On the packing line two people spend their shift lifting 23 kg cartons from pallet to conveyor, and their arms are suffering. Our own maintenance and automation group will build them something to wear: a powered two-arm exoskeleton, carried like a backpack, that takes the carton's weight off the arms. We need five sets a year. We'll make and repair them ourselves, so stick to things our workshop can make or reorder. Keep parts and bought items to about 2,500 euros a set. There is no tooling budget.

It has to carry 23 kg across both arms. The cartons have no handles, so they're held from below. The machine should do half the work of raising the load, while the wearer steers and does the rest. A 400 mm lift may take 2 seconds. Reckon on one lift a minute and 300 lifts on a charge. If the power fails or someone hits a stop, the carton must stay where it is. The wearer has to be able to stop it without letting go, and so does a helper standing behind. With no load, people must still be able to raise their upper arms to horizontal. It should adjust to upper arms from 270 to 320 mm, shoulder to elbow.

The whole thing can weigh 14 kg at most, and with the arms held forward it has to get through the 950 mm gate beside the line. It works indoors, in the dry, at 10 to 35 °C. Build it on the MOLLE II pack frames and harnesses we have in the stores: polymer, 10 mm thick, about 350 mm wide, with a 24° bend across the back. Run it at 12.8 V so that our lithium iron phosphate chargers fit.

**Design reasoning**

**What 23 kg asks of one arm**

Each arm carries 11.5 kg, or 113 N. With the forearm level, the carton's weight acts about 435 mm ahead of the elbow: 113 × 0.435 = 49 N m, or about 50 with the forearm's own weight. The motor must raise half of that, 25 N m, and hold all of it when the wearer lets go. Further back the lever grows. Ahead of the first shoulder link it is 163 + 435 = 598 mm, so that link is twisted by 68 N m. At the foot of the back post I count 82 N m forward and 36 N m sideways.

**Power at the elbow only**

Driving the shoulders too would help with the arms stretched out. Two more motors of 580 g bring my 11.9 kg total to 13.1 kg, which leaves under 1 kg for their pulleys, mounts and brackets, and they cost money as well. I drive only the elbows. The shoulders are free. While carrying, their shrug and flexion axes rest on stops, so the load passes into the pack without a motor; the wearer and the carton between the hooks steady the others.

**A shoulder that follows the wearer**

A shoulder's centre moves when the arm rises, so a plain three-axis joint would drag on the wearer. I use five free axes: shrug (35°), reach (50°), abduction (90°), flexion (150°) and arm twist (135°). Two links of 168 and 163 mm lead round the shoulder, and a 104 mm offset brings the arm back in beside the body, which keeps the width down for the gate.

Four of these axes are tilted by 50 to 74 N m. They run in flanged, PTFE-lined steel bushes on 20 mm hard-anodised 7075 axles. Flexion runs in two 6903 ball bearings.

**The stop that carries the load**

The loaded arm leans on its flexion stop with 50 N m at a radius of 31 mm, which is 1.6 kN. The screw's 7 mm dog point bears over 4 mm, so the pressure is 1,600 / 28 = 57 MPa. Printed PLA would creep under that, so the head block and abduction hub are milled 6061. Backing this M10 screw out four turns frees another 30° of swing for the empty arm.

**Motor, belt and worm**

The cost aim points to a window-lift motor, of the kind with a square output shaft: 12 V, 3.6 N m rated, 12 N m stalled, with a self-locking worm. Mounted directly on the elbow it would stall at less than half of the 25 N m needed. One belt stage, 14 to 64 teeth, gives 4.57 to 1. At 95% efficiency that makes 15.6 N m rated and 52 N m stalled at the elbow.

Raising half the load takes 25 / (4.57 × 0.95) = 5.8 N m from the motor, 1.6 times its rating, for about a second a minute. The elbow then turns at about 57°/s. A second 2:1 stage would let the motors lift the whole carton, but the elbow would drop to about 28°/s. The 55° sweep of a 400 mm lift would use the full 2 seconds before any acceleration.

At rest the full load puts 50 / 4.57 = 11 N m on the worm wheel and 50 / 0.051 = 980 N in the belt. The belt is 20 mm wide, polyurethane with aramid cord. Its maker's limit for that pull on 14 teeth must be obtained before release; if it falls short, the belt and its wheels must be wider. A 6802 bearing beside the pinion shares its pull with the motor.

The printed pulley sits on a 50 mm hexagon, which loads it with about 9 MPa. The 21 mm hexagon at the axle's other end would load a print of the same length with about 50 MPa, so there it drives an 8 mm aluminium plate bolted to the forearm rail.

**Metal inside, prints outside**

At five sets a year, moulds are out. Filament prints make the complicated shapes cheaply, and sawn, turned and milled aluminium takes most of the moments. The shrug and reach hubs are PLA shells over 7075 tangs, whose prongs are bonded and bolted inside 20 × 2 mm square tubes. The forks stay solid prints with thick cheeks, bored in line afterwards. The motor mount is PETG, because the motor gets warm; the belt shoe bolted to it is PETG too.

The posts are the same square tube. At their drilled sections the stress is about 170 MPa, against some 240 MPa yield. A 16 × 1.5 mm tube would see 82,000 / 385 + 36,000 / 385 = 306 MPa and bend. Milled feet bolt the posts through a 4 mm aluminium back plate to the pack frame.

**Arm length and belt tension**

A 30 × 6 bar from the shoulder overlaps a 30 × 12 bar that holds both belt wheels apart. Two M4 screws, 60 mm apart, join them in 10 mm steps from 258 to 338 mm. Motor and elbow move together, so the belt is untouched. For tension, the elbow housing slides 1 mm each way on its bar, pushed by a 15° wedge and then clamped. A small roller only steadies the belt.

**Forearm, hands and hooks**

Cuff and grip slide on a 30 × 6 rail and clamp with set screws. The hook is printed on its side, so that its layers follow the hook's shape, and it goes under the carton. The grip carries a green button to raise and a red one to lower, with a latching stop under the thumb.

**Supply, stops and leads**

The battery is 12.8 V and 6.6 Ah. Each motor has its own 15 A fuse, current limit and relay. Both thumb stops and a stop button on the back lie in series with the relay coils, so any of them cuts both motors and the worms hold the elbows at rest. The leads run outside the links, tied to post and link, with a loop behind the upper arm for its swing. A nylon tube under the rail takes the grip's lead.

**Assembly and service**

The back plate, feet, board and battery holder go on the frame first, then posts and shoulders, then the upper arms. Belt and tensioner slide on sideways together. A belt change means loosening the elbow housing, backing off the wedge and taking off the motor, the pulley's outer plates, the draw cap and the tensioner's guide screw, but it leaves the arm in place. Cuff, grip and hook follow, then wiring and harness. The battery slides in last, and its plug outside the cover isolates it.

**Check against the brief**

- 23 kg carried: to be tested. The metal sections worked out above stay below yield, but fatigue at the posts' drilled holes, at 300 lifts a charge, must be worked out before release, and the pack frame and every print in the load path, from shoulder bracket and forks to elbow housing, pulley and hook, are to be proof-loaded. The PETG motor mount is the piece I trust least under lasting load.
- Half the lifting work: met, 25 N m within the 38 N m current limit, but above the motor's continuous rating for up to 2 s a minute. For heat that counts as 11 × √(2/60) = 2 A, against 7 A rated. The wearer still gives 24.5 / 0.324 = 76 N at each grip, and 108 N with the grip set fully back. The motors alone cannot raise a full carton.
- 400 mm in 2 s: not yet met. The time is about 1 s by calculation, still to be tested, but there is no wrist joint, so over the full 400 mm the carton tilts with the forearms, about 27° each way from level. It could topple off, so before release the hooks need a linkage that keeps them level, with its loads worked out.
- 300 lifts: 22 A × 2 s × 300 = 3.7 Ah if every lift takes the full 2 s, plus 1.3 Ah for the controls over five hours, of 6.6 Ah. The 1.6 Ah left must also lower the arms after each lift and hold the elbow locks open while the motors run; to be tested.
- Load stays put: not yet met. At rest the worms hold 11 N m, against the motor's 12 N m stall, and shrug and flexion sit on their stops. A jolt can exceed that, and reach, abduction and twist have no lock: only the wearer and the carton between the hooks hold them. Before release each elbow axle needs a lock that springs shut without power, sized for jolts, and the hooks need a settable cross bar that keeps them from parting. The model still lacks the hooks' linkage, the elbow locks and the cross bar.
- Stops for wearer and helper: met, with a latching switch at each thumb and a button with a 30 mm head on the battery holder, each cutting both motors.
- Upper arm to horizontal: met, about 115° from hanging, unloaded. Ahead of the carrying stop the shoulder gives no help.
- Upper arm 270 to 320 mm: met, 258 to 338 mm.
- 14 kg: to be weighed. The assemblies add up to 4.7 + 2 × (1.5 + 1.25 + 0.87) = 11.9 kg. That leaves 2.1 kg for the hooks' linkage, the elbow locks and the cross bar.
- 950 mm gate: met, about 820 mm with the arms forward; wider when they swing out.
- Indoors and dry: met. The joints are not sealed, so it must stay dry.
- 10 to 35 °C: to be tested at the warm end, where loaded PLA creeps faster.
- Stores' pack frame: met, with six 5.5 mm holes drilled in it.
- 12.8 V and your chargers: met for a charger of 14.6 V and 3 A with a 5.5 × 2.1 mm plug, pin positive; others need an adapter or another socket.
- 2,500 euros: not costed. The window-lift motors, the prints and the stock bar and tube serve it; the hooks' linkage, the elbow locks and the cross bar add to it and must be priced with the rest.
- Made and repaired by you, without tooling: no piece needs a mould. Please confirm that your workshop can print, turn, mill and bend these pieces, have the axles hard-anodised, and reorder the motor, belt and controller board.

design.py (build123d, millimetres) builds the pieces and their assembly, and ends with product, the parts list, where each made piece names the folder of its shop programs. Part 1 of 4:

FILE: design.py
"""Two-arm lifting exoskeleton on a pack frame: five free shoulder axes and a belt-driven elbow on each side."""

import math
from contextlib import contextmanager
from functools import cache

from build123d import *


# In every link, x points forward, y outward on the left arm and z up. The right arm is its mirror image.

# ---- Stock, fits and standard parts
TUBE, TUBE_WALL = 20, 2
BAR_W, BAR_T = 30, 6
FIT, SLIDE = 0.2, 0.3  # a side, in printed sockets and in printed sliders
GAP = 1  # between pieces that pass each other
LEAD = 0.5  # lead-in chamfer
SEAT_PRESS, METAL_PRESS, BOND_PLAY, BUSH_PLAY = 0.08, 0.02, 0.02, 0.06  # on the diameter; the journals' anodising takes half of their play
PINION_BEARING = dict(bore=15, ring=17.9, outside=24, width=5)  # 6802
SMALL_BEARING = dict(bore=17, ring=21.2, outside=30, width=7)  # 6903
LARGE_BEARING = dict(bore=25, ring=28.8, outside=37, width=7)  # 6805
BEARINGS = {"6802": PINION_BEARING, "6903": SMALL_BEARING, "6805": LARGE_BEARING}
FLEXION_BORE, BEARING_W = SMALL_BEARING["bore"], SMALL_BEARING["width"]
# A ball bearing is pressed by its outer ring or not at all: every other seat slides, and takes retaining compound.
PINION_SEAT, LARGE_SEAT, METAL_SEAT = PINION_BEARING["outside"] - SEAT_PRESS, LARGE_BEARING["outside"] - SEAT_PRESS, SMALL_BEARING["outside"] + BOND_PLAY
PINION_TURNED, FLEXION_TURNED, ELBOW_TURNED = (bearing["bore"] - BOND_PLAY for bearing in BEARINGS.values())
# Shrug, reach, abduction and twist are tilted by 50 to 74 N m, and run in flanged steel bushes lined with PTFE (ISO 3547): 26 MPa at most, of 140 allowed
BUSH_BORE, BUSH_D, BUSH_FLANGE_D, BUSH_WALL, SHORT_BUSH, LONG_BUSH = 20, 23, 30, 1.5, 11.5, 21.5
JOURNAL, BUSH_SEAT, THRUST = BUSH_BORE - BUSH_PLAY, BUSH_D - METAL_PRESS, BUSH_WALL + 0.1  # THRUST: between a hub and its cheeks
MILLED_CORNER = 7.5
RING_SHOULDER = 21  # bears on an inner ring only
AXLE_SLOT = (3, 2)  # wide, deep: a flat key turns the axle by it until its holes meet the screws
AXLE_BORE = (14, 54)  # across, deep: it lightens the girdle axle
AXLE_SCREW_R, AXLE_FLOOR, AXLE_TAP = 5.5, 4, 8  # three M3 screws in each axle end
CLEAR, CLOSE_M4, CLOSE_M5, CORE, TAP_RUN_OUT = {3: 3.4, 4: 4.5, 5: 5.5}, 4.2, 5.2, {3: 2.5, 4: 3.3}, 2
HEAD_D, HEAD_DEEP = 8.2, 2.4  # counterbore of an M4 button head
NUT_AF, NUT_DEEP = 7.3, 3.2  # pocket of an M4 nut
INSERT_L, PIN_D, PEG_D, PEG_L = 6, 4, 6, 20
PIN_HOLE, PEG_HOLE = PIN_D - METAL_PRESS, PEG_D - METAL_PRESS
TAPPING_PILOT, PRY_W = 2.4, 5
PANEL_HOLE, PANEL_NUT_AF, PANEL_NUT_T = 16.2, 19, 3  # 16 mm panel switches

# ---- Pack and posts
POST_TOP = 740.5  # above the tips of the belt's tails
POST_Y, POST_L, LEAN, SPLAY, TOE = 128, 260, 18, 5, -3
FRAME_X, FRAME_T, FRAME_KNEE, FRAME_BEND, FRAME_DROP = 48, 10, -292, 24, 290
PLATE_T, PLATE_R, PLATE_TOP, PLATE_DROP, PLATE_W, PLATE_LOW_W = 4, 6, -158, 228, 256, 230
PLATE_BOLT = (103, -212)
FOOT_Z, FOOT_L, FOOT_W, FOOT_BOLT, FOOT_END, FOOT_FLANGE, FOOT_FILLET = -220, 75, 28, 48, 57, 7, 5.5
FOOT_BACK, FOOT_GROOVE, FOOT_CHEEK, FOOT_FLOOR, FOOT_CROSS = -9, TUBE + FIT, 3, 5.5, 25  # the channel that takes the post
BOARD_W, BOARD_H, BOARD_T, BOARD_R, BOARD_Z, BOARD_EDGE, STANDOFF_L = 130, 100, 1.6, 3, -64, 5, 10
# Middles of the plugs on the board, x toward the arm that they serve.
MOTOR_PLUG, SENSOR_PLUG, GRIP_PLUG, SWITCH_PLUG, BATTERY_PLUG, POWER_PITCH = (55, 22), (35, 44), (20, 44), (9, -24), (0, -42), 7.2
BATTERY = (54, 140, 68)  # 4S2P pack of 26650 cells
BATTERY_Z, HOLDER_WALL, HOLDER_POD = -165, 2.4, 44
HOLDER_SCREWS = [(y, z) for y in (-50, 50) for z in (-43, 43)]
DOOR_T, DOOR_TONGUE_W, DOOR_SCREW_Z, DOOR_TAB, DOOR_WINDOW, DOOR_WINDOW_Z = 3, 24, -44, 12, (18, 10), 14  # the battery's door
XT60_BODY, XT60_NOSE, XT60_FLANGE, XT60_HOLES = (16, 8, 14), (14, 6.5, 7), (34, 16, 4), 25  # XT60 plug and its panel socket
INLET_AT, INLET_LUG_T = (-35, 64.5, 50.5), 9  # that socket, on the battery holder
JACK_THREAD, JACK_L, JACK_NUT = 8, 13, (13, 4)  # charge socket for a 5.5 x 2.1 barrel plug
COVER_W, COVER_TOP, COVER_WALL, EAR_W, EAR_T = 142, -9, 2, 14, 4  # the board's cover
COVER_SCREW_Y, CLIP_Z, COVER_LOW_SCREW, LOOM_SLOT_Z, SWITCH_SLOT_Z = 77, -42, -120, -80, -102
COVER_SCREWS = [(side * COVER_SCREW_Y, z) for z in (CLIP_Z, COVER_LOW_SCREW) for side in (1, -1)]
FUSE_BODY, FUSES_AT, FUSE_PAD, FUSE_TAB_X, TAB_T = (22, 28, 12), [(-42, 26), (-42, -28)], 8, 16, 2  # main fuse and charge fuse
LOOM_D = 8

# ---- Shoulder
SOCKET_W, SOCKET_H = 32, 50  # round two tubes
SHRUG_AT = (-8, 80, -95)  # from the top of the post
CLAMP_Z, CLAMP_H, CHEEK, REAR_CHEEK = 58, 28, 7.4, 9.4
SHRUG_BACK = -26  # rear face of the shrug hub
SHRUG_STOP_R, REACH_STOP_R, STOP_BOLT_D, SECTOR_STOP_R, SECTOR_STOP_AT = 23, 30, 5, 37, -12
LINK_1, LINK_2, LINK_3 = 168, 163, 104
LINK_TUBE_L, LINK_TUBE_HOLES, TUBE_1_FROM = 94, (9, 60), 33
REACH_TUBE_L, REACH_TUBE_HOLES, TUBE_2_TO = 96, (11, 77), 138
GIRDLE_AXLE_L, ABDUCTION_AXLE_L = SOCKET_H + 2 * (THRUST + CHEEK), 34
PRONG_W, PRONG_H, PRONG_GAP, PRONG_WEB, PRONG_L = 15.7, 35.7, 9, 6.6, 30  # the forks of both tangs and of the abduction axle, inside two tubes
PRONG_BORE, PRONG_BORE_AT = (8, 16), 11  # across and deep, and from the middle: it lightens a tang's prong
SHRUG_EYE, TUBE_ROOM = 28, 0.5  # bore for the shrug sleeve; the printed hubs stand this far off the tubes, which therefore cannot prise them open
REACH_CAP_D, REACH_CAP_T = 48, 7
SECTOR_R, HUB_T, HUB_R, HUB_BOLT_Y = 42, 22, 23, -27
HEAD_W, HEAD_H, HEAD_DECK, HEAD_END, HEAD_STEP, HEAD_OUT, HEAD_BOLT = 44, 19, 2, -23, 24, 66, (47.1, 12.5)
HEAD_BEARING_Y, FLEXION_ROOT, FLEXION_COLLAR = 38, -18, 3
FLEXION_PEG_R, FLEXION_PEG_AT, FLEXION_PEG_OUT, TWIST_PEG_R, TWIST_PEG_OUT = 22, -39, 5, 27, 9  # stop pegs
# Two dog-point screws in a lug behind the head block meet a finger of the abduction hub: the carrying stop, and the end stop
STOP_SCREW_D, STOP_SCREW_L, STOP_SCREW_PITCH, DOG_D, DOG_L, DOG_R = 10, 20, 1.5, 7, 5, 31
STOP_LUG_X, STOP_LUG_T, FINGER_X, FINGER_T = -41, 16, -38, 6
TWIST_CAP_D, TWIST_CAP_T = 42, 7

# ---- Upper arm
ARM_SOCKET = (42, 26, -56)  # wide, thick, lower end
UPPER_BAR_TOP, UPPER_BAR_L = -30, 202
CLEVIS_W, CLEVIS_T, TWIST_AXLE_END = 34, 14, -54  # the twist axle's forked foot
UPPER_BAR_HOLES, LENGTH_PIN, LENGTH_PIN_L = [(-10.5, -37), (10.5, -37), (0, -49)], (9, -158), 8
LOWER_BAR_TOP, LOWER_BAR_L, LOWER_BAR_T = -80, 170, 12  # thick, since the belt pulls beside it
LOWER_BAR_IN = -BAR_T / 2 - LOWER_BAR_T
MOUNT_SCREWS, LOCK_SCREWS = [(x, z) for z in (-86, -96, -176, -186) for x in (-8, 8)], (-106, -166)
HOUSING_SCREWS = [(-8, -207), (8, -207), (0, -219)]
BAR_SCREW_Y = -18.6  # where their heads bear
# The elbow housing slides this far each way on the lower bar, which gives 483 to 487 of belt path. A screw drives a wedge under the bar's end to tension the belt
TAKE_UP, WEDGE_W, WEDGE_T, WEDGE_H, WEDGE_ANGLE, WEDGE_SCREW_L = 1, 20, 8, 5, 15, 16
MOUNT_W, MOUNT_TOP, MOUNT_END, MOUNT_IN, MOUNT_OUT, MOUNT_WINDOW = 44, -77, -194, -21, 9, (-159, -113)
MOUNT_CLAMPS = [(-9, -88), (9, -88)]
SHELF_Z, SHELF_T, SHOE_SCREWS = -110, 10, [(x, y) for x in (-17, 17) for y in (15, 25)]
MOTOR_AT, MOTOR_Y, MOTOR_TILT = (-8, -139.4), 31, 11  # the height suits the belt's length
MOTOR_EARS, MOTOR_EAR_T = [(2, 37), (-45, 3), (-1, -35)], 19
MOTOR_SHAFT_D, MOTOR_SQUARE, MOTOR_SHAFT_L = 12, 8, 20
ELBOW_AT = (5, -278)
HOUSING_R, HOUSING_TOP, HOUSING_IN, HOUSING_STEP, HOUSING_OUT = 24, 81, -22, -14, 6
HOUSING_BOSS = 16  # carries the outer bearing inside the pulley

# ---- Belt drive, 5MGT, polyurethane with aramid cord, which bears a roller on its back: 14 to 64 teeth. It pulls 510 N at the payload, and holds 990 N at rest with the whole load on the hook.
BELT_PITCH, BELT_W, BELT_Y, BELT_LINE, BELT_BACK, BELT_TOOTH = 5, 20, 10, 0.57, 1.7, 2.1
PINION_TEETH, PULLEY_TEETH = 14, 64
PINION_R, PULLEY_R = (n * BELT_PITCH / math.tau - BELT_LINE for n in (PINION_TEETH, PULLEY_TEETH))
TEETH_FROM, PULLEY_FACE = BELT_Y - LEAD, BELT_Y + BELT_W + LEAD
PULLEY_D, PULLEY_IN, FLANGE_T, SPIDER_T = 104, TEETH_FROM - 2.4, 3, 5
PULLEY_HEX, ELBOW_HEX, DRIVE_PLAY, ELBOW_SCREW_R = 50, 21, 0.04, 6  # the elbow axle's two hexagons
SPIDER_TURN, KEEPER_TURN, SPIDER_INNER_R, SPIDER_SCREW_R, SPIDER_SCREW_SPREAD = -15, -83, 11, 33, 20
ROLLER_AT, ROLLER_D, ROLLER_L, ROLLER_PIN_L = (35, 66), 14, BELT_W + 2 * FIT, 28  # from the elbow axis; it turns the belt by 3.6 degrees, and by 5.4 with the fork on its stop
FORK_BACK, FORK_WALL, FORK_GUIDE, FORK_IN, FORK_OUT = -26, 6.4, -15.5, HOUSING_OUT, 35  # x from the roller
DRAW_Y, DRAW_BLOCK, DRAW_IN, DRAW_OUT, DRAW_BOLT_L, FORK_SLOT = BELT_Y + BELT_W / 2, (-11, -1), 1, 2, 40, 11

# ---- Forearm; z from the middle of the rail
RAIL_AT, RAIL_FROM, RAIL_TO = (-12, -17), 36, 402
SLEEVE_W, SLEEVE_H = 22, 38
ROOT_FROM, ROOT_TO, ROOT_IN, ROOT_LOW, ROOT_BOLTS = 32, 72, -29, -39, [(46, 0), (59, -7.5), (59, 7.5)]
CRANK_T, CRANK_R, CRANK_END = 8, 19, 66  # the plate that takes the elbow's torque from axle to rail
GUIDE_L, CONDUIT_D, CONDUIT_BORE, CONDUIT_Z, CONDUIT_FROM, CONDUIT_TO = 16, 8, 5, -26, 44, 304
CUFF_X, CUFF_L, CUFF_SLEEVE, CUFF_T, CUFF_R, CUFF_WRAP, CUFF_LIP, PAD_T = 130, 92, 22, 4, 42, 100, 26, 8
CUFF_TOP, CUFF_TOP_DROP = 42, 7
CARRIAGE_X, CARRIAGE_GUIDE, CARRIAGE_L, CARRIAGE_CLAMPS, LEAD_EYE = 278, 20, 68, (10, 34, 56), (63, -35)
GRIP_AT, GRIP_SWEEP, GRIP_DROOP, GRIP_ROLL = (46, -11, 5), 10, 6, 20
GRIP_D, GRIP_BORE, GRIP_FROM, GRIP_TO, GRIP_BOSS, GRIP_SCREW_Z = 24, 17, 6, 126, 20, 13
GRIP_CAP_D, GRIP_CAP_L, BUTTON_D, BUTTON_Z = 29, 24, 12, (44, 66)
HOOK_X, HOOK_BOLTS, HOOK_TIP = 366, (376, 392), 490

# ---- Axes: the ends of each travel, and the angle as worn (left, right)
TRAVEL = {"shrug": (25, 60), "reach": (-20, 30), "abduction": (-23, 67), "flexion": (-134, 16), "twist": (-67.5, 67.5), "elbow": (-40, 90)}
CARRY = -14  # flexion on its carrying stop; with that screw backed out, the empty arm swings on to the end stop
WORN = {"shrug": (25, 25), "reach": (8.5, 6), "abduction": (-7, -13), "flexion": (CARRY, CARRY), "twist": (5, -6), "elbow": (-7.5, 10)}
ARM_SHORTER, ARM_LONGER, ARM_STEP = 20, 60, 10
LOCK_TURNS, STOP_TURNS = 36, 4  # a lock screw is right out; the carrying stop is clear
OVER_BUCKLE = 15  # a lowered forearm is lifted by this before it swings across the belt

X, Y, Z = Vector(1, 0, 0), Vector(0, 1, 0), Vector(0, 0, 1)
BASE = (Align.CENTER, Align.CENTER, Align.MIN)
CUT = Mode.SUBTRACT


# ---------------------------------------------------------------- Features that many pieces share


def polar(r, angle):
    return r * math.cos(math.radians(angle)), r * math.sin(math.radians(angle))


def at_x(x):
    """Sketch in y, z; extrude toward +x."""
    return Plane.YZ.offset(x)


def at_y(y):
    """Sketch in x, z; extrude toward -y."""
    return Plane.XZ.offset(-y)


def at_z(z):
    return Plane.XY.offset(z)


def facing(point, out):
    """A place whose z points along out."""
    out = Vector(out)
    return Location(Plane(point, x_dir=X if abs(out.X) < 0.5 else Y, z_dir=out))


def span(u0, u1, v0, v1, radius=0, mode=Mode.ADD):
    """A rectangle of the open sketch, by its sides."""
    with Locations(((u0 + u1) / 2, (v0 + v1) / 2)):
        if radius:
            RectangleRounded(u1 - u0, v1 - v0, radius, mode=mode)
        else:
            Rectangle(u1 - u0, v1 - v0, mode=mode)


def discs(points, radius, mode=Mode.ADD):
    with Locations(*points):
        Circle(radius, mode=mode)


def outline(points, radius=0, mode=Mode.ADD):
    """A polygon of the open sketch; a third number rounds that corner by another radius."""
    face = Face(Wire.make_polygon([p[:2] for p in points]))
    for p in points:
        if r := (p[2] if len(p) > 2 else radius):
            face = face.fillet_2d(r, [face.vertices().sort_by_distance(p[:2])[0]])
    add(face, mode=mode)


def arc_slot(radius, start, end, width, mode=Mode.ADD):
    SlotArc(Edge.make_circle(radius, start_angle=start, end_angle=end), width, mode=mode)


def stop_slot(radius, start, end, pin, mode=Mode.ADD):
    """A curved slot whose ends a pin meets at these two angles."""
    less = math.degrees(SLIDE / radius)
    arc_slot(radius, start + less, end - less, pin + 2 * SLIDE, mode)


def block(x0, x1, y0, y1, z0, z1, radius=0, mode=Mode.ADD):
    box = Solid.make_box(x1 - x0, y1 - y0, z1 - z0, Plane((x0, y0, z0)))
    add(box.fillet(radius, box.edges()) if radius else box, mode=mode)


def boss(point, way, d, length, mode=Mode.ADD):
    with Locations(facing(point, way)):
        Cylinder(d / 2, length, align=BASE, mode=mode)


def hexagon(point, way, across_flats, length, mode=Mode.ADD):
    with BuildSketch(Plane(facing(point, way))) as section:
        RegularPolygon(across_flats / 2, 6, major_radius=False)
    extrude(section.sketch, length, dir=way, mode=mode)


def turned(points):
    """A solid of revolution about z, from r, z."""
    with BuildSketch(Plane.XZ) as half:
        outline(points)
    revolve(half.sketch, Axis.Z)


def hole(point, way, d, depth, lead=0):
    boss(point, way, d, depth, CUT)
    if lead:
        with Locations(facing(point, way)):
            Cone(d / 2 + lead, d / 2, lead, align=BASE, mode=CUT)


def pocket(point, way, wide, high, depth, play=FIT):
    """A socket for tube or bar, with its lead-in. wide lies along x (along y in a socket that runs along x)."""
    with Locations(facing(point, way)):
        Box(wide + 2 * play, high + 2 * play, depth, align=BASE, mode=CUT)
    mouth = Plane(facing(point, way))
    rims = [mouth.offset(z) * Wire.make_rect(wide + 2 * (play + more), high + 2 * (play + more)) for z, more in ((0, LEAD), (LEAD, 0))]
    add(Solid.make_loft(rims, ruled=True), mode=CUT)


def countersink(point, way, d, depth):
    """For an ISO 10642 screw, flush."""
    hole(point, way, CLEAR[d], depth, lead=(2.24 * d - CLEAR[d]) / 2)


def cross_bolt(point, way, through, nut_deep=NUT_DEEP, head_deep=HEAD_DEEP):
    """An M4 hole with a counterbore at point and a nut pocket on the far side."""
    hole(point, way, CLEAR[4], through)
    hole(point, way, HEAD_D, head_deep)
    hexagon(Vector(point) + Vector(way) * through, -Vector(way), NUT_AF, nut_deep, CUT)


def tapped_hole(point, way, d, thread):
    hole(point, way, d, thread)
    hole(point, way, CORE[d], thread + TAP_RUN_OUT)


def insert_hole(point, way, depth, d=4):
    """For a heat-set insert, and the screw's tip beyond it."""
    hole(point, way, d + 1, INSERT_L)
    hole(point, way, d + 0.4, depth)


def bearing_seats(point, way, length):
    """A seat in each face of a hub; the shoulder between them bears on the outer rings."""
    hole(point, way, LARGE_BEARING["outside"] - 4, length)
    hole(point, way, LARGE_SEAT, BEARING_W, LEAD)
    hole(Vector(point) + Vector(way) * length, -Vector(way), LARGE_SEAT, BEARING_W, LEAD)


def bush_seat(point, way, length, d=BUSH_SEAT):
    """One bore through a hub, for a flanged bush from each side."""
    hole(point, way, d, length, LEAD)
    hole(Vector(point) + Vector(way) * length, -Vector(way), d, LEAD, LEAD)


def prong_tips(root):
    """The far end of two prongs that stand on this plane, side by side along its y."""
    return Face.make_rect(PRONG_W, PRONG_H, root.offset(PRONG_L))


def prong_bores(root):
    return [root.from_local_coords((0, y, PRONG_L)) for y in (-PRONG_BORE_AT, PRONG_BORE_AT)]


def prongs(root):
    with BuildPart(mode=Mode.PRIVATE) as fork:
        Box(PRONG_W, PRONG_H, PRONG_L, align=BASE)
        chamfer(fork.edges().group_by(Axis.Z)[-1], LEAD)
        Box(PRONG_W, PRONG_GAP, PRONG_L, align=BASE, mode=CUT)
    add(root * fork.part)
    for mouth in prong_bores(root):
        hole(mouth, -root.z_dir, *PRONG_BORE)


def axle_screw_places(point, way):
    return [(facing(point, way) * Pos(*polar(AXLE_SCREW_R, a))).position for a in (0, 120, 240)]


def axle_screw_holes(point, way, depth=AXLE_FLOOR):
    for place in axle_screw_places(point, way):
        countersink(place, way, 3, depth)


def toothed(radius, teeth):
    """The section of a wheel for the round teeth of a 5MGT belt, in the open sketch."""
    Circle(radius)
    with PolarLocations(radius + 0.3, teeth):
        SlotOverall(5, 3.2, mode=CUT)


def right_hand(make):
    return mirror(make(), Plane.XZ)


# ---------------------------------------------------------------- Back


def foot_bolts():
    """Where the post feet are bolted to plate and frame: y, z in the leaning plane."""
    along = [FOOT_Z + k * FOOT_BOLT for k in (1, -1)]
    return [(s * (POST_Y + z * math.sin(math.radians(SPLAY))), z * math.cos(math.radians(SPLAY))) for s in (1, -1) for z in along]


BOARD_HOLES = [(u * (BOARD_W / 2 - BOARD_EDGE), v * (BOARD_H / 2 - BOARD_EDGE)) for u in (-1, 1) for v in (-1, 1)]
CLINCH_NUTS = [(y, BATTERY_Z + z) for y, z in HOLDER_SCREWS] + COVER_SCREWS
KNEE = Pos(FRAME_X, 0, FRAME_KNEE) * Rot(0, -FRAME_BEND, 0)  # the lower part of frame and plate, seen from the upper
PLATE_SETBACK = PLATE_R * math.tan(math.radians(FRAME_BEND / 2))


def plate_upper():
    """The back plate above its bend, in y, z."""
    top, low = PLATE_W / 2, PLATE_LOW_W / 2
    end = FRAME_KNEE + PLATE_SETBACK
    with BuildSketch() as face:
        outline([(-low, end), (low, end), (low, end + 8), (top, end + 30, 10), (top, PLATE_TOP, 10), (-top, PLATE_TOP, 10), (-top, end + 30, 10), (-low, end + 8)])
        for side in (1, -1):
            outline([(side * 14, end + 24), (side * 80, end + 24), (side * 84, PLATE_TOP - 24), (side * 14, PLATE_TOP - 24)][::side], 10, CUT)
        discs(foot_bolts(), CLEAR[5] / 2, CUT)
    return face.sketch.face()


def plate_lower():
    """The back plate below its bend, in y, z of the lower plane."""
    low = PLATE_LOW_W / 2
    with BuildSketch() as face:
        outline([(-low, -PLATE_DROP, 10), (low, -PLATE_DROP, 10), (low, -PLATE_SETBACK), (-low, -PLATE_SETBACK)])
        for side in (1, -1):
            span(side * 95 - 9, side * 95 + 9, -112, -24, 8, CUT)
            span(side * 35 - 29, side * 35 + 29, BATTERY_Z - 26, BATTERY_Z + 26, 8, CUT)
        span(-40, 40, -2 * PLATE_DROP, BATTERY_Z - 38, 8, CUT)
        with Locations((0, BOARD_Z)), GridLocations(10, 1, 11, 1):  # vents behind the board, too narrow for a finger
            SlotOverall(84, 6, rotation=90, mode=CUT)
        discs([(side * PLATE_BOLT[0], PLATE_BOLT[1]) for side in (1, -1)], CLEAR[5] / 2, CUT)
        discs([(y, BOARD_Z + z) for y, z in BOARD_HOLES], 4.2 / 2, CUT)  # self-clinching standoffs
        discs(CLINCH_NUTS, 5.4 / 2, CUT)  # self-clinching nuts
    return face.sketch.face()


@cache
def make_back_plate():
    with BuildPart() as plate:
        extrude(at_x(FRAME_X) * plate_upper(), PLATE_T, dir=-X)
        extrude(KNEE * (at_x(0) * plate_lower()), PLATE_T, dir=-Plane(KNEE).x_dir)
        with BuildSketch(at_z(FRAME_KNEE + PLATE_SETBACK)):
            span(FRAME_X - PLATE_T, FRAME_X, -PLATE_LOW_W / 2, PLATE_LOW_W / 2)
        revolve(axis=Axis((FRAME_X + PLATE_R, 0, FRAME_KNEE + PLATE_SETBACK), -Y), revolution_arc=FRAME_BEND)
    return plate.part


FOOT_BASE, FOOT_ACROSS, TOED = FRAME_X - PLATE_T, FOOT_GROOVE + 2 * FOOT_CHEEK, Plane(Rot(0, 0, TOE))
FOOT_CROSS_HOLES = [(0, FOOT_ACROSS / 2, z) for z in (-FOOT_CROSS, FOOT_CROSS)]  # as the post is toed


def foot_outline():
    """In x, z: a bridge on two legs."""
    top, leg, flange = FOOT_L / 2, FOOT_L / 2 - FOOT_FLANGE, FOOT_BASE - FOOT_FLANGE
    upper = [(TUBE / 2 + FOOT_FLOOR, leg, FOOT_FILLET), (FOOT_BASE, leg, 1), (FOOT_BASE, FOOT_END, 1), (flange, FOOT_END, 1), (flange, top, FOOT_FILLET), (FOOT_BACK, top, 4)]
    with BuildSketch() as face:
        outline(upper + [(x, -z, r) for x, z, r in upper[::-1]])
    return face.sketch.face()


@cache
def make_post_foot():
    """Aluminium: the loaded arm leans on it with 82 N m forward and 36 N m sideways."""
    with BuildPart() as foot:
        extrude(at_y(FOOT_W / 2) * foot_outline(), FOOT_W, dir=-Y)
        with BuildSketch(TOED):
            span(-TUBE, TUBE / 2, -FOOT_W, FOOT_W)
            span(-TUBE, TUBE / 2, -FOOT_ACROSS / 2, FOOT_ACROSS / 2, mode=CUT)
            span(-TUBE, TUBE / 2, -FOOT_GROOVE / 2, FOOT_GROOVE / 2)
        extrude(amount=FOOT_L / 2, both=True, mode=CUT)
        for z in (-FOOT_BOLT, FOOT_BOLT):
            hole((FOOT_BASE, 0, z), -X, CLEAR[5], FOOT_FLANGE)
        for point in FOOT_CROSS_HOLES:
            hole(TOED.from_local_coords(point), -TOED.y_dir, CLOSE_M5, FOOT_ACROSS)
    return foot.part


POST_HOLES_X = [SHRUG_AT[2] + CLAMP_Z, SHRUG_AT[2] - CLAMP_Z]
POST_HOLES_Y = [FOOT_Z + FOOT_CROSS, FOOT_Z - FOOT_CROSS]
HANGING_HOLE = (8, -12)  # across, height


def square_tube(length):
    """From z = 0 down."""
    with BuildSketch() as section:
        Rectangle(TUBE, TUBE)
        Rectangle(TUBE - 2 * TUBE_WALL, TUBE - 2 * TUBE_WALL, mode=CUT)
    extrude(section.sketch, length, dir=-Z)


@cache
def make_post():
    with BuildPart() as post:
        square_tube(POST_L)
        for z in POST_HOLES_X:
            hole((TUBE / 2, 0, z), -X, CLEAR[4], TUBE)
        for z in POST_HOLES_Y:
            hole((0, TUBE / 2, z), -Y, CLOSE_M5, TUBE)
        hole((-TUBE / 2, 0, HANGING_HOLE[1]), X, HANGING_HOLE[0], TUBE_WALL)
    return post.part


HOLDER_DEEP, HOLDER_TOP = BATTERY[0] + FIT + HOLDER_WALL, BATTERY[2] / 2 + FIT + HOLDER_WALL
POD_Y = -BATTERY[1] / 2 - HOLDER_WALL - HOLDER_POD  # outer face of the switch pod
STOP_AT, ROCKER_AT = (-HOLDER_DEEP / 2, POD_Y, -10), (-HOLDER_DEEP, POD_Y + HOLDER_POD / 2, 18)
JACK_AT, SWITCH_LEADS_X = (-14, POD_Y, 16), -16
DOOR_X, DOOR_Y = -HOLDER_DEEP / 2, BATTERY[1] / 2 + FIT  # its middle and its inner face
INLET_SCREWS = [(k * XT60_HOLES / 2, 0) for k in (1, -1)]


@cache
def make_battery_holder():
    """The battery slides in at the open end."""
    deep, wide, high = (size + FIT for size in (BATTERY[0], BATTERY[1] / 2, BATTERY[2] / 2))
    inlet_x, inlet_y, inlet_z = INLET_AT
    with BuildPart() as holder:
        with BuildSketch(at_x(-HOLDER_DEEP)):
            eave = wide + DOOR_T + FIT + HOLDER_WALL
            outline([(POD_Y, -HOLDER_TOP, 3), (wide, -HOLDER_TOP), (wide, high), (eave, high), (eave, HOLDER_TOP), (POD_Y, HOLDER_TOP, 3)])
        extrude(amount=HOLDER_DEEP)
        with BuildSketch(at_x(-EAR_T)):
            with Locations(*[(y, 0) for y, z in HOLDER_SCREWS[::2]]):
                SlotCenterToCenter(2 * HOLDER_SCREWS[1][1], EAR_W, rotation=90)
            discs(HOLDER_SCREWS, CLEAR[4] / 2, CUT)
        extrude(amount=EAR_T)
        for x, y in FUSES_AT:
            block(x - FUSE_BODY[0] / 2, x + FUSE_TAB_X + 5, y - 5, y + 5, HOLDER_TOP, HOLDER_TOP + FUSE_PAD)
            hole((x + FUSE_TAB_X, y, HOLDER_TOP + FUSE_PAD), -Z, TAPPING_PILOT, FUSE_PAD + 1)
        with BuildSketch(at_y(inlet_y)):  # the lug of the battery's socket
            span(inlet_x - XT60_FLANGE[0] / 2 - 2, inlet_x + XT60_FLANGE[0] / 2 + 2, high, inlet_z + XT60_FLANGE[1] / 2 + 1, 2)
            with Locations((inlet_x, inlet_z)):
                Rectangle(XT60_BODY[0] + 2 * FIT, XT60_BODY[1] + 2 * FIT, mode=CUT)
                discs(INLET_SCREWS, TAPPING_PILOT / 2, CUT)
        extrude(amount=INLET_LUG_T)
        with BuildSketch(at_y(wide)):  # the boss of the door's screw
            span(DOOR_X - DOOR_TAB / 2, DOOR_X + DOOR_TAB / 2, DOOR_SCREW_Z - DOOR_TAB / 2, -high, 2)
        extrude(amount=INSERT_L + 4)
        insert_hole((DOOR_X, wide, DOOR_SCREW_Z), -Y, INSERT_L + 2)
        block(DOOR_X - DOOR_TONGUE_W / 2 - FIT, DOOR_X + DOOR_TONGUE_W / 2 + FIT, wide - FIT, wide + DOOR_T + FIT, high, HOLDER_TOP, mode=CUT)
        block(-deep, 0, -wide, wide, -high, high, mode=CUT)
        block(-deep, 0, POD_Y + HOLDER_WALL, -wide - HOLDER_WALL, -high, high, mode=CUT)
        hole((SWITCH_LEADS_X, ROCKER_AT[1], high), Z, 9, HOLDER_WALL)
        hole(STOP_AT, Y, PANEL_HOLE, HOLDER_WALL)
        hole(JACK_AT, Y, JACK_THREAD + FIT, HOLDER_WALL)
        block(-HOLDER_DEEP, -deep, ROCKER_AT[1] - 9.6, ROCKER_AT[1] + 9.6, ROCKER_AT[2] - 6.45, ROCKER_AT[2] + 6.45, mode=CUT)
        with BuildSketch(at_x(-HOLDER_DEEP)):
            with GridLocations(22, 1, 6, 1):
                SlotOverall(44, 10, rotation=90)
        extrude(amount=HOLDER_WALL, mode=CUT)
    return holder.part


@cache
def make_battery_door():
    """Its tongue goes up into the holder, and a thumb screw holds its tab. The battery's plug passes through the window."""
    high = BATTERY[2] / 2
    with BuildPart() as door:
        with BuildSketch(at_y(DOOR_Y + DOOR_T)):
            span(-HOLDER_DEEP, -FIT, -HOLDER_TOP, high, 1)
            span(DOOR_X - DOOR_TONGUE_W / 2, DOOR_X + DOOR_TONGUE_W / 2, 0, HOLDER_TOP, 1)
            span(DOOR_X - DOOR_TAB / 2, DOOR_X + DOOR_TAB / 2, DOOR_SCREW_Z - DOOR_TAB / 2, 0, 2)
            discs([(DOOR_X, DOOR_SCREW_Z)], CLEAR[4] / 2, CUT)
            with Locations((INLET_AT[0], DOOR_WINDOW_Z)):
                RectangleRounded(*DOOR_WINDOW, 1, mode=CUT)
        extrude(amount=DOOR_T)
    return door.part


LOOM_SLOT_DEEP, SWITCH_SLOT_DEEP = 30, 20  # to the middle of the leads
USB_PORT, USB_DEEP = (11, 13), 11  # for the controller's USB Mini-B plug, 8.5 x 10.6 over its grip


@cache
def make_board_cover():
    """Clear, so that board and fuses stay in view. The battery holder closes it below; no slot lets a finger in."""
    half, low = COVER_W / 2, BATTERY_Z + HOLDER_TOP + 2 * FIT
    with BuildPart() as cover:
        with BuildSketch(at_x(-HOLDER_DEEP)):
            outline([(-half, low), (half, low), (half, COVER_TOP, 5), (-half, COVER_TOP, 5)])
        extrude(amount=HOLDER_DEEP)
        with BuildSketch(at_x(-EAR_T)):
            with Locations((0, CLIP_Z), (0, COVER_LOW_SCREW)):
                SlotCenterToCenter(2 * COVER_SCREW_Y, EAR_W)
            discs(COVER_SCREWS, CLEAR[4] / 2, CUT)
        extrude(amount=EAR_T)
        with BuildSketch(at_x(COVER_WALL - HOLDER_DEEP)):
            span(COVER_WALL - half, half - COVER_WALL, low - 5, COVER_TOP - COVER_WALL, 5 - COVER_WALL)
        extrude(amount=HOLDER_DEEP, mode=CUT)
        for y, z, deep, wide in ((half, LOOM_SLOT_Z, LOOM_SLOT_DEEP, LOOM_D + 1), (0, SWITCH_SLOT_Z, SWITCH_SLOT_DEEP, 6)):
            with BuildSketch(at_y(y)):
                with Locations((0, z)):
                    SlotCenterToCenter(2 * (deep + GAP), wide)
            extrude(amount=COVER_W, mode=CUT)
        x, y, z = INLET_AT
        block(x - DOOR_WINDOW[0] / 2, x + DOOR_WINDOW[0] / 2, y, half, low, BATTERY_Z + z + DOOR_WINDOW[1] / 2, mode=CUT)  # the cover comes off only with the battery's plug pulled
        with BuildSketch(at_y(half)):  # vents
            with Locations((-HOLDER_DEEP / 2, COVER_TOP - 15)), GridLocations(1, 5, 1, 4):
                SlotOverall(32, 2)
        extrude(amount=COVER_W, mode=CUT)
        with BuildSketch(at_z(COVER_TOP)):
            with Locations((-USB_DEEP, 0)):
                RectangleRounded(*USB_PORT, 1)
        extrude(amount=-COVER_WALL, mode=CUT)
    return cover.part


@cache
def make_controller_board():
    with BuildPart() as board:
        with BuildSketch():
            RectangleRounded(BOARD_W, BOARD_H, BOARD_R)
            discs(BOARD_HOLES, 1.6, CUT)
        extrude(amount=BOARD_T)
    return board.part


# ---------------------------------------------------------------- Shoulder

POST_IN_BRACKET = (-SHRUG_AT[0], -SHRUG_AT[1])
BRACKET_FRONT, BRACKET_REAR = SOCKET_W / 2 + THRUST + CHEEK, SHRUG_BACK - THRUST - REAR_CHEEK
BRACKET_BOSS, PIVOT_CAP_T = 11, 3
SHRUG_AXLE_TOP = BRACKET_FRONT + BRACKET_BOSS - PIVOT_CAP_T - AXLE_FLOOR
CLAMP_W = 2 * (BRACKET_FRONT - POST_IN_BRACKET[0])


@cache
def make_shoulder_bracket():
    """About the shrug axis; turned over, it serves the right side."""
    px, py = POST_IN_BRACKET
    inner, top, window = py - CLAMP_W / 2, CLAMP_Z + CLAMP_H / 2, CLAMP_Z - CLAMP_H / 2
    front, rear = BRACKET_FRONT, BRACKET_REAR
    with BuildPart() as bracket:
        with BuildSketch(at_x(rear)):
            outline([(inner, -top, 2), (-50, -top, 12), (46, -22, 22), (46, 22, 22), (-50, top, 12), (inner, top, 2),
                     (inner, window, 2), (-58, window, 6), (-36, 20, 14), (-36, -20, 14), (-58, -window, 6), (inner, -window, 2)])
        extrude(amount=front - rear)
        with BuildSketch(at_z(-top)):
            outline([(front, inner, 2), (front, 50), (front - CHEEK, 50), (front - CHEEK, -52), (front - CHEEK - 6, -58), (-6, -58, 10), (rear + REAR_CHEEK, -40, 10), (rear + REAR_CHEEK, 50),
                     (rear, 50), (rear, -46, 12), (px - CLAMP_W / 2, -76, 6), (px - CLAMP_W / 2, inner, 2)])
        extrude(amount=2 * top, mode=Mode.INTERSECT)
        with BuildSketch(at_x(rear)):
            with Locations(*[(y, k * z) for y, z in ((-36, 48), (-24, 43), (-12, 38)) for k in (1, -1)]):
                SlotOverall(19, 6, rotation=90)
            with PolarLocations(25, 5, 130, 125):
                SlotOverall(11, 4)
            discs([(5, 29), (5, -29)], 2.5)
            discs([(15, 26), (15, -26)], 1.25)
            discs([(SHRUG_STOP_R, 0)], 5.2 / 2)
        extrude(amount=front - rear, mode=CUT)
        boss((front, 0, 0), X, 30, BRACKET_BOSS)
        fillet(bracket.edges().group_by(Axis.X)[-1], 1.5)
        hole((rear, 0, 0), X, BUSH_BORE, SHRUG_AXLE_TOP - rear, LEAD)
        hole((front + BRACKET_BOSS, 0, 0), -X, 18.2, PIVOT_CAP_T)
        block(front + BRACKET_BOSS - 2, front + BRACKET_BOSS, -12, 0, -PRY_W / 2, PRY_W / 2, mode=CUT)  # to prise the cap out
        axle_screw_holes((SHRUG_AXLE_TOP + AXLE_FLOOR, 0, 0), -X)
        for k in (1, -1):
            pocket((px, py, k * top), -k * Z, TUBE, TUBE, CLAMP_H)
            cross_bolt((front, py, k * CLAMP_Z), -X, CLAMP_W, NUT_DEEP + CLAMP_W - SOCKET_W)
            hexagon((front - CLAMP_W, py, k * CLAMP_Z), -X, NUT_AF, CHEEK, CUT)
            insert_hole((px, inner, k * (CLAMP_Z + 6)), Y, CLAMP_W / 2)
    return bracket.part


@cache
def make_pivot_cap():
    with BuildPart() as cap:
        Cylinder(9, PIVOT_CAP_T, align=BASE)
        chamfer(cap.edges().filter_by(GeomType.CIRCLE), LEAD)
    return cap.part


ON_TUBE = [(SOCKET_W - TUBE) / 2] * 2  # nut and head lie so deep that they bear on the tube


def tube_bolts(point, way, *sunk):
    for z in (-TUBE / 2, TUBE / 2):
        cross_bolt(Vector(point) + Z * z, way, SOCKET_W, *sunk)


SHRUG_SOCKET_END, SHRUG_TAIL, SHRUG_BOLT_Y = 62, -34, TUBE_1_FROM + LINK_TUBE_HOLES[0]
SHRUG_HUB_L, SHRUG_SLEEVE_D = SOCKET_W / 2 - SHRUG_BACK, SHRUG_EYE - 2 * BOND_PLAY
SHRUG_PRONGS = Plane((0, TUBE_1_FROM, 0), x_dir=X, z_dir=Y)


def shrug_tang_outline(end=TUBE_1_FROM, play=0):
    """In y, z."""
    with BuildSketch() as face:
        Circle(TUBE + play)
        span(0, end, -TUBE - play, TUBE + play)
    return face.sketch.face()


def shrug_slot():
    with BuildSketch() as face:
        stop_slot(SHRUG_STOP_R, -TRAVEL["shrug"][1], -TRAVEL["shrug"][0], STOP_BOLT_D)
    return face.sketch.face()


@cache
def make_shrug_tang():
    """The core of the shrug hub. Its prongs are bonded and bolted inside the tubes: their 68 N m of twist reach sleeve and stop bolt in metal."""
    with BuildPart() as tang:
        extrude(at_x(0) * shrug_tang_outline(), TUBE / 2, both=True)
        prongs(SHRUG_PRONGS)
        bush_seat((TUBE / 2, 0, 0), -X, TUBE, SHRUG_EYE)
        extrude(at_x(0) * shrug_slot(), TUBE / 2, both=True, mode=CUT)
        for z in (-TUBE / 2, TUBE / 2):
            hole((PRONG_W / 2, SHRUG_BOLT_Y, z), -X, CLOSE_M4, PRONG_W)
    return tang.part


@cache
def make_shrug_sleeve():
    """Bonded through hub and tang; it carries both bushes."""
    with BuildPart() as sleeve:
        Cylinder(SHRUG_SLEEVE_D / 2, SHRUG_HUB_L, align=BASE)
        chamfer(sleeve.edges().filter_by(GeomType.CIRCLE), LEAD)
        bush_seat((0, 0, 0), Z, SHRUG_HUB_L)
    return sleeve.part


@cache
def make_shrug_hub_left():
    """A shell over the shrug tang."""
    half, high = SOCKET_W / 2, SOCKET_H / 2
    with BuildPart() as hub:
        with BuildSketch(at_x(-half)):
            outline([(SHRUG_TAIL, -18, 4), (-18, -high, 10), (SHRUG_SOCKET_END, -high), (SHRUG_SOCKET_END, high), (-18, high, 10), (SHRUG_TAIL, 18, 4)])
        extrude(amount=SOCKET_W)
        chamfer(hub.faces().sort_by(Axis.Y)[-1].edges(), 1)
        with BuildSketch(at_x(SHRUG_BACK)):
            span(-22, 28, -high, high, 14)
        extrude(amount=-half - SHRUG_BACK)
        hole((half, 0, 0), -X, SHRUG_EYE, SHRUG_HUB_L, LEAD)
        extrude(at_x(SHRUG_BACK) * shrug_slot(), SHRUG_HUB_L, dir=X, mode=CUT)
        extrude(at_x(0) * shrug_tang_outline(play=FIT), TUBE / 2 + FIT, both=True, mode=CUT)
        pocket((0, SHRUG_SOCKET_END, 0), -Y, TUBE, 2 * TUBE, SHRUG_SOCKET_END - TUBE_1_FROM + GAP, TUBE_ROOM)
        tube_bolts((half, SHRUG_BOLT_Y, 0), -X, *ON_TUBE)
        for z in (-11, 11):
            hole((0, SHRUG_TAIL, z), Y, 4, 8)
        hole((half, -26, 10), -X, 2.5, 3)
        hole((0, SHRUG_BOLT_Y, high), -Z, 2.5, 2)
    return hub.part


@cache
def make_shrug_hub_right():
    return right_hand(make_shrug_hub_left)


def drilled_tube(length, holes):
    with BuildPart() as tube:
        square_tube(length)
        for z in holes:
            hole((TUBE / 2, 0, -z), -X, CLEAR[4], TUBE)
    return tube.part


@cache
def make_link_tube():
    return drilled_tube(LINK_TUBE_L, LINK_TUBE_HOLES)


@cache
def make_reach_tube():
    return drilled_tube(REACH_TUBE_L, REACH_TUBE_HOLES)


REACH_MIDDLE = sum(TRAVEL["reach"]) / 2
REACH_BOLT = polar(REACH_STOP_R, REACH_MIDDLE)
FORK_TOP, FORK_MOUTH, REACH_PILOT, REACH_EAR = SOCKET_H / 2 + THRUST + CHEEK, 66 - LINK_1, AXLE_FLOOR, 5


@cache
def make_reach_fork_left():
    """About the reach axis."""
    half, inside, wide, neck, root = SOCKET_W / 2, SOCKET_H / 2 + THRUST, 23, -56, 3
    with BuildPart() as fork:
        with BuildSketch(at_z(-FORK_TOP)):
            outline([(-wide, neck + 6, 3), (-half, neck), (half, neck), (wide, neck + 6, 3), (wide, -22, 10), (REACH_STOP_R + 7, REACH_BOLT[1] - 2, 6), (REACH_STOP_R + 5, REACH_BOLT[1] + 7, 4), (10, 22), (-wide, 0)])
            Circle(25)
        extrude(amount=2 * FORK_TOP)
        with BuildPart(mode=CUT) as way:  # the hub's room, blended into the cheeks' roots
            Cylinder(37.5, 2 * inside)
            fillet(way.edges().filter_by(GeomType.CIRCLE), root)
        block(-50, 50, -34, 50, -inside, inside, root, CUT)
        with BuildSketch(at_y(neck)):
            RectangleRounded(SOCKET_W, SOCKET_H, 1.5)
        extrude(amount=neck - FORK_MOUTH)
        with BuildSketch(at_x(-4)):
            outline([(FORK_MOUTH + 6, -SOCKET_H / 2), (neck, -FORK_TOP), (neck, FORK_TOP), (FORK_MOUTH + 6, SOCKET_H / 2)])
        extrude(amount=8)
        boss((0, 0, FORK_TOP), Z, 30, REACH_PILOT)
        boss((*REACH_BOLT, FORK_TOP), Z, 11, REACH_EAR)
        for angle in (18, 30, 42):
            hole((*polar(27, REACH_MIDDLE - angle), FORK_TOP), -Z, 3.2, 3)
        hole((0, 0, -FORK_TOP), Z, BUSH_BORE, GIRDLE_AXLE_L, LEAD)
        axle_screw_holes((0, 0, FORK_TOP + REACH_PILOT), -Z)
        hole((*REACH_BOLT, -FORK_TOP), Z, 5.2, 2 * FORK_TOP + REACH_EAR)
        pocket((0, FORK_MOUTH, 0), Y, TUBE, 2 * TUBE, TUBE_1_FROM + LINK_TUBE_L - LINK_1 - FORK_MOUTH)
        tube_bolts((half, TUBE_1_FROM + LINK_TUBE_HOLES[1] - LINK_1, 0), -X)
    return fork.part


@cache
def make_reach_fork_right():
    return right_hand(make_reach_fork_left)


@cache
def make_reach_cap():
    with BuildPart() as cap:
        Cylinder(REACH_CAP_D / 2, REACH_CAP_T, align=BASE)
        chamfer(cap.edges().group_by(Axis.Z)[-1], 1)
        hole((0, 0, 0), Z, 30 + 2 * FIT, REACH_PILOT + FIT, LEAD)
        block(-REACH_CAP_D / 2, 4 - REACH_CAP_D / 2, -PRY_W / 2, PRY_W / 2, 0, 1, mode=CUT)  # to prise it off
    return cap.part


REACH_SOCKET_END, REACH_BOLT_X, REACH_PAD, TUBE_2_FROM = 80, TUBE_2_TO - REACH_TUBE_HOLES[1], 2, TUBE_2_TO - REACH_TUBE_L
REACH_SWING = TRAVEL["reach"][1] - REACH_MIDDLE
REACH_PRONGS = Plane((TUBE_2_FROM, 0, 0), x_dir=Y, z_dir=X)
TANG_NECK, TANG_HOLES, TANG_HOLE_D = 24, [polar(19.5, a) for a in (-33, 0, 33)], 9  # the holes lighten the reach tang


def reach_tang_outline():
    """In x, y, without the prongs."""
    side = [(TUBE_2_FROM, TANG_NECK / 2, 0), (31, 20, 7), (-15, 13, 14)]
    with BuildSketch() as face:
        outline(side + [(x, -y, r) for x, y, r in side[::-1]])
    return face.sketch.face()


def reach_slot():
    with BuildSketch() as face:
        stop_slot(REACH_STOP_R, -REACH_SWING, REACH_SWING, STOP_BOLT_D)
    return face.sketch.face()


@cache
def make_reach_tang():
    """The core of the reach hub. Its prongs are bonded and bolted inside the tubes: their 58 N m reach bushes and stop bolt in metal."""
    with BuildPart() as tang:
        with BuildSketch():
            add(reach_tang_outline())
            add(reach_slot(), mode=CUT)
            discs(TANG_HOLES, TANG_HOLE_D / 2, CUT)
        extrude(amount=TUBE, both=True)
        prongs(REACH_PRONGS)
        bush_seat((0, 0, -TUBE), Z, 2 * TUBE)
        for z in (-TUBE / 2, TUBE / 2):
            hole((REACH_BOLT_X, PRONG_W / 2, z), -Y, CLOSE_M4, PRONG_W)
    return tang.part


@cache
def make_reach_hub():
    """A shell that goes down over the reach tang."""
    half, high, room = SOCKET_W / 2, SOCKET_H / 2, TUBE / 2 + TUBE_ROOM
    rim, flare = 36.5, REACH_SWING + 17
    with BuildPart() as hub:
        with BuildSketch(at_z(-high)):
            with BuildLine():
                CenterArc((0, 0), 22, 90, 180)
                CenterArc((0, 0), rim, -flare, 2 * flare)
            make_hull()
            outline([polar(rim, -flare), (56, -half), (56, half), polar(rim, flare)])  # carries the socket's walls past the slot
            span(0, REACH_SOCKET_END, -half, half)
            add(reach_slot(), mode=CUT)
        extrude(amount=SOCKET_H)
        block(42, REACH_SOCKET_END, -half, half, high, high + REACH_PAD)
        with BuildSketch(at_z(-2)):
            outline([(34, -half), (34, -half - 4), (REACH_SOCKET_END, -half - 1), (REACH_SOCKET_END, half + 1), (34, half + 4), (34, half), (40, half), (40, -half)])
        extrude(amount=4)
        with BuildSketch(at_z(-high)):
            add(reach_tang_outline())
            offset(amount=FIT)
        extrude(amount=high + TUBE, mode=CUT)
        block(TUBE_2_FROM - GAP, REACH_SOCKET_END, -room, room, -high, TUBE + TUBE_ROOM, mode=CUT)
        hole((0, 0, high), -Z, BUSH_D + 2 * FIT, high, LEAD)
        tube_bolts((REACH_BOLT_X, half, 0), -Y, *ON_TUBE)
        for side in (1, -1):
            for z in (-TUBE / 2, TUBE / 2):
                hole((REACH_SOCKET_END - 7, side * half, z), -side * Y, 3, 1)
        insert_hole((REACH_BOLT_X, 0, high + REACH_PAD), -Z, 8)
    return hub.part


@cache
def make_reach_hub_floor():
    """Closes the reach hub under the tang."""
    high, half = SOCKET_H / 2, TUBE / 2 + TUBE_ROOM - FIT
    with BuildPart() as floor:
        extrude(at_z(-high) * reach_tang_outline(), high - TUBE, dir=Z)
        block(TUBE_2_FROM, REACH_SOCKET_END, -half, half, -high, -TUBE - TUBE_ROOM)
        extrude(at_z(-high) * reach_slot(), high, dir=Z, mode=CUT)
        hole((0, 0, -high), Z, BUSH_D + 2 * FIT, high, LEAD)
    return floor.part


SECTOR_REAR, SECTOR_FRONT, SECTOR_MOUTH = -24, HUB_T / 2 + THRUST + CHEEK, -52

ABDUCTION_AXLE_TOP, SECTOR_BOLT_X = SECTOR_FRONT - AXLE_FLOOR, TUBE_2_TO - REACH_TUBE_HOLES[0] - LINK_2


@cache
def make_sector_fork_left():
    """About the middle of the abduction hub."""
    inside, low, high = HUB_T / 2 + THRUST, -52, 66
    with BuildPart() as fork:
        with BuildSketch(at_x(SECTOR_REAR)):
            with BuildLine():
                CenterArc((0, 0), SECTOR_R, low, high - low)
                Polyline(polar(SECTOR_R, high), (-24, 11), (-26, -9), (-5, -21), polar(SECTOR_R, low))
            make_face()
        extrude(amount=SECTOR_FRONT - SECTOR_REAR)
        fillet(fork.edges().filter_by(Axis.X), 4)
        chamfer(fork.faces().sort_by(Axis.X)[-1].edges(), 1)
        with BuildSketch(at_x(-inside)):  # all but the web that joins the plates and stops the arm at full abduction
            Circle(2 * SECTOR_R)
            face_at = TRAVEL["abduction"][1] - 90
            foot = Vector(polar(HUB_R, face_at))
            outline([tuple(foot)[:2], tuple(foot + Vector(polar(40, face_at - 90)))[:2], polar(60, -45), polar(60, face_at)], mode=CUT)
            Circle(HUB_R + GAP)
        extrude(amount=2 * inside, mode=CUT)
        with BuildSketch(at_x(SECTOR_MOUTH)):
            RectangleRounded(SOCKET_W, SOCKET_H, 1.5)
        extrude(amount=-inside - SECTOR_MOUTH)
        with BuildSketch(at_x(SECTOR_REAR)):
            with PolarLocations(SECTOR_STOP_R, 12, SECTOR_STOP_AT - 27, 108):
                Circle(1.6)
        extrude(amount=SECTOR_FRONT - SECTOR_REAR, mode=CUT)
        with BuildSketch(at_x(inside)):
            arc_slot(27, 36, 60, 5)
            arc_slot(27, -6, 16, 5)
            discs([polar(28, -36)], 3.5)
        extrude(amount=CHEEK, mode=CUT)
        hole((ABDUCTION_AXLE_TOP, 0, 0), -X, BUSH_BORE, ABDUCTION_AXLE_L)
        pocket((SECTOR_MOUTH, 0, 0), X, TUBE, PRONG_H, ABDUCTION_AXLE_TOP - ABDUCTION_AXLE_L + FIT - SECTOR_MOUTH)
        axle_screw_holes((SECTOR_FRONT, 0, 0), -X)
        pocket((SECTOR_MOUTH, 0, 0), X, TUBE, 2 * TUBE, TUBE_2_TO - LINK_2 - SECTOR_MOUTH)
        tube_bolts((SECTOR_BOLT_X, SOCKET_W / 2, 0), -Y)
    return fork.part


@cache
def make_sector_fork_right():
    return right_hand(make_sector_fork_left)


HUB_NOSE = HEAD_OUT - LINK_3 + GAP
HUB_FACE, HUB_BORE_DEEP, FLEXION_SLOT_DEEP = HUB_NOSE - GAP, FLEXION_ROOT - HUB_NOSE + GAP + LEAD, FLEXION_PEG_OUT + GAP
DOG_BED = DOG_D + 0.1
DOG_BED_Z = (DOG_D - DOG_BED) / 2


def hub_outline():
    """In y, z. The lower edge of the tail meets the stop bolt."""
    tail = SECTOR_STOP_AT - TRAVEL["abduction"][0] + math.degrees(1.5 / SECTOR_STOP_R)
    with BuildSketch() as face:
        Circle(HUB_R)
        span(HUB_FACE, 0, -HUB_R, HUB_R)
        outline([(0, 0), (*polar(SECTOR_R - 1, tail), 1), (*polar(SECTOR_R - 2, tail + 12), 4), polar(HUB_R - 1, tail + 50)])
        fillet([face.vertices().sort_by_distance(polar(HUB_R, a))[0] for a in (tail, tail + 42)], MILLED_CORNER)
    return face.sketch.face()


def flexion_slot():
    """In x, z: the way of the head block's peg, which stops only the raised, empty arm."""
    with BuildSketch() as face:
        stop_slot(FLEXION_PEG_R, FLEXION_PEG_AT - TRAVEL["flexion"][1] - 2, FLEXION_PEG_AT - TRAVEL["flexion"][0], PEG_D)
    return face.sketch.face()


@cache
def make_abduction_hub_left():
    # The loaded arm leans on the flexion stop with 50 N m: hub and head block are white-coated aluminium
    with BuildPart() as hub:
        extrude(at_x(-HUB_T / 2) * hub_outline(), HUB_T, dir=X)
        block(FINGER_X, -HUB_T / 2, HUB_NOSE, HUB_NOSE + FINGER_T, 0, HUB_R)
        hole((-DOG_R, HUB_NOSE, DOG_BED_Z), Y, DOG_BED, FINGER_T)  # the dog point beds in it: 1.6 kN on 7 x 4
        bush_seat((-HUB_T / 2, 0, 0), X, HUB_T)
        with BuildSketch(at_y(HUB_NOSE)):
            Circle(2 * HUB_R)
            Circle(RING_SHOULDER / 2, mode=CUT)
        extrude(amount=GAP, mode=CUT)
        hole((0, HUB_FACE, 0), Y, FLEXION_BORE, HUB_BORE_DEEP, LEAD)
        extrude(at_y(HUB_FACE) * flexion_slot(), FLEXION_SLOT_DEEP, dir=Y, mode=CUT)
        hole((0, HUB_BOLT_Y, HUB_R), -Z, CLEAR[4], HUB_R)
        hole((0, HUB_BOLT_Y, HUB_R), -Z, HEAD_D, HEAD_DEEP)
    return hub.part


@cache
def make_abduction_hub_right():
    return right_hand(make_abduction_hub_left)


FLEXION_PEG = polar(FLEXION_PEG_R, FLEXION_PEG_AT)
FLEXION_PEG_DEEP, TWIST_PEG_DEEP = PEG_L - FLEXION_PEG_OUT + 1, PEG_L - TWIST_PEG_OUT + 1
OIL_Y, OIL_Z, HEAD_CHAMFER, COLLAR_BORE = 9, (HEAD_DECK - HEAD_H) / 2, 1.5, 27
HEAD_BOLT_THROUGH = HEAD_W + 4  # it comes out in the lug's fillet
OIL_WAYS = [((0, HEAD_END, OIL_Z), Y, 13.5), ((HEAD_W / 2, OIL_Y, OIL_Z), -X, 16)]  # mouth, way and thread: they end between the twist bushes, and set screws plug them
CARRY_DOG, END_DOG = (polar(DOG_R, 180 + angle) for angle in (CARRY, TRAVEL["flexion"][1]))


def head_outline():
    half, lug = HEAD_W / 2, HEAD_OUT - STOP_LUG_T
    with BuildSketch() as face:
        outline([(-half, HEAD_END, 9), (half, HEAD_END, 9), (half, HEAD_OUT, 2), (STOP_LUG_X, HEAD_OUT, 2), (STOP_LUG_X, lug, 2), (-half, lug, MILLED_CORNER)])
    return face.sketch.face()


@cache
def make_head_block_left():
    """About the point where the flexion and twist axes cross."""
    half = HEAD_W / 2
    with BuildPart() as head:
        extrude(at_z(-HEAD_H) * head_outline(), 2 * HEAD_H, dir=Z)
        chamfer(head.edges().group_by(Axis.Z)[-1] + head.edges().group_by(Axis.Z)[0], HEAD_CHAMFER)
        block(-half, half, HEAD_END, HEAD_STEP, HEAD_DECK, HEAD_H, mode=CUT)
        bush_seat((0, 0, HEAD_DECK), -Z, HEAD_DECK + HEAD_H)
        hole((0, HEAD_OUT, 0), -Y, METAL_SEAT, HEAD_OUT - HEAD_BEARING_Y, LEAD)
        hole((0, HEAD_BEARING_Y, 0), -Y, COLLAR_BORE, FLEXION_COLLAR + GAP)
        hole((half, *HEAD_BOLT), -X, 4, HEAD_BOLT_THROUGH)  # this bolt keeps the inner flexion bearing in
        hole((half, *HEAD_BOLT), -X, CLEAR[4], half)
        hole((half, *HEAD_BOLT), -X, HEAD_D, HEAD_DEEP)
        hole((FLEXION_PEG[0], HEAD_OUT, FLEXION_PEG[1]), -Y, PEG_HOLE, FLEXION_PEG_DEEP)
        hole((0, TWIST_PEG_R, -HEAD_H), Z, PEG_HOLE, TWIST_PEG_DEEP)
        for x, z in (CARRY_DOG, END_DOG):
            hole((x, HEAD_OUT, z), -Y, STOP_SCREW_D, STOP_SCREW_L)
        for mouth, way, thread in OIL_WAYS:
            tapped_hole(mouth, way, 4, thread)
    return head.part


@cache
def make_head_block_right():
    return right_hand(make_head_block_left)


TWIST_CAP_Z = HEAD_DECK + BUSH_WALL
TWIST_CAP_TOP = TWIST_CAP_Z + TWIST_CAP_T


@cache
def make_twist_cap():
    """The arm hangs from it, on the upper bush's flange."""
    with BuildPart() as cap:
        boss((0, 0, TWIST_CAP_Z), Z, TWIST_CAP_D, TWIST_CAP_T)
        chamfer(cap.edges().group_by(Axis.Z)[-1], 1)
        hole((0, 0, TWIST_CAP_Z), Z, BUSH_BORE + FIT, TWIST_CAP_T - AXLE_FLOOR, LEAD)
        axle_screw_holes((0, 0, TWIST_CAP_TOP), -Z)
    return cap.part


def journal(length):
    """From z = 0 down, with a chamfer and three tapped holes at its upper end."""
    r = JOURNAL / 2
    turned([(0, 0), (0, -length), (r, -length), (r, -LEAD), (r - LEAD, 0)])
    for place in axle_screw_places((0, 0, 0), -Z):
        tapped_hole(place, -Z, 3, AXLE_TAP)


@cache
def make_girdle_axle():
    wide, deep = AXLE_SLOT
    with BuildPart() as pin:
        journal(GIRDLE_AXLE_L)
        chamfer(pin.edges().group_by(Axis.Z)[0], LEAD)
        block(-JOURNAL, JOURNAL, -wide / 2, wide / 2, -GIRDLE_AXLE_L, deep - GIRDLE_AXLE_L, mode=CUT)
        hole((0, 0, -GIRDLE_AXLE_L), Z, *AXLE_BORE)
    return pin.part


PRONG_HOLES = [(y, SECTOR_BOLT_X - ABDUCTION_AXLE_TOP) for y in (-TUBE / 2, TUBE / 2)]
PRONG_TIP = -ABDUCTION_AXLE_L - PRONG_WEB - PRONG_L
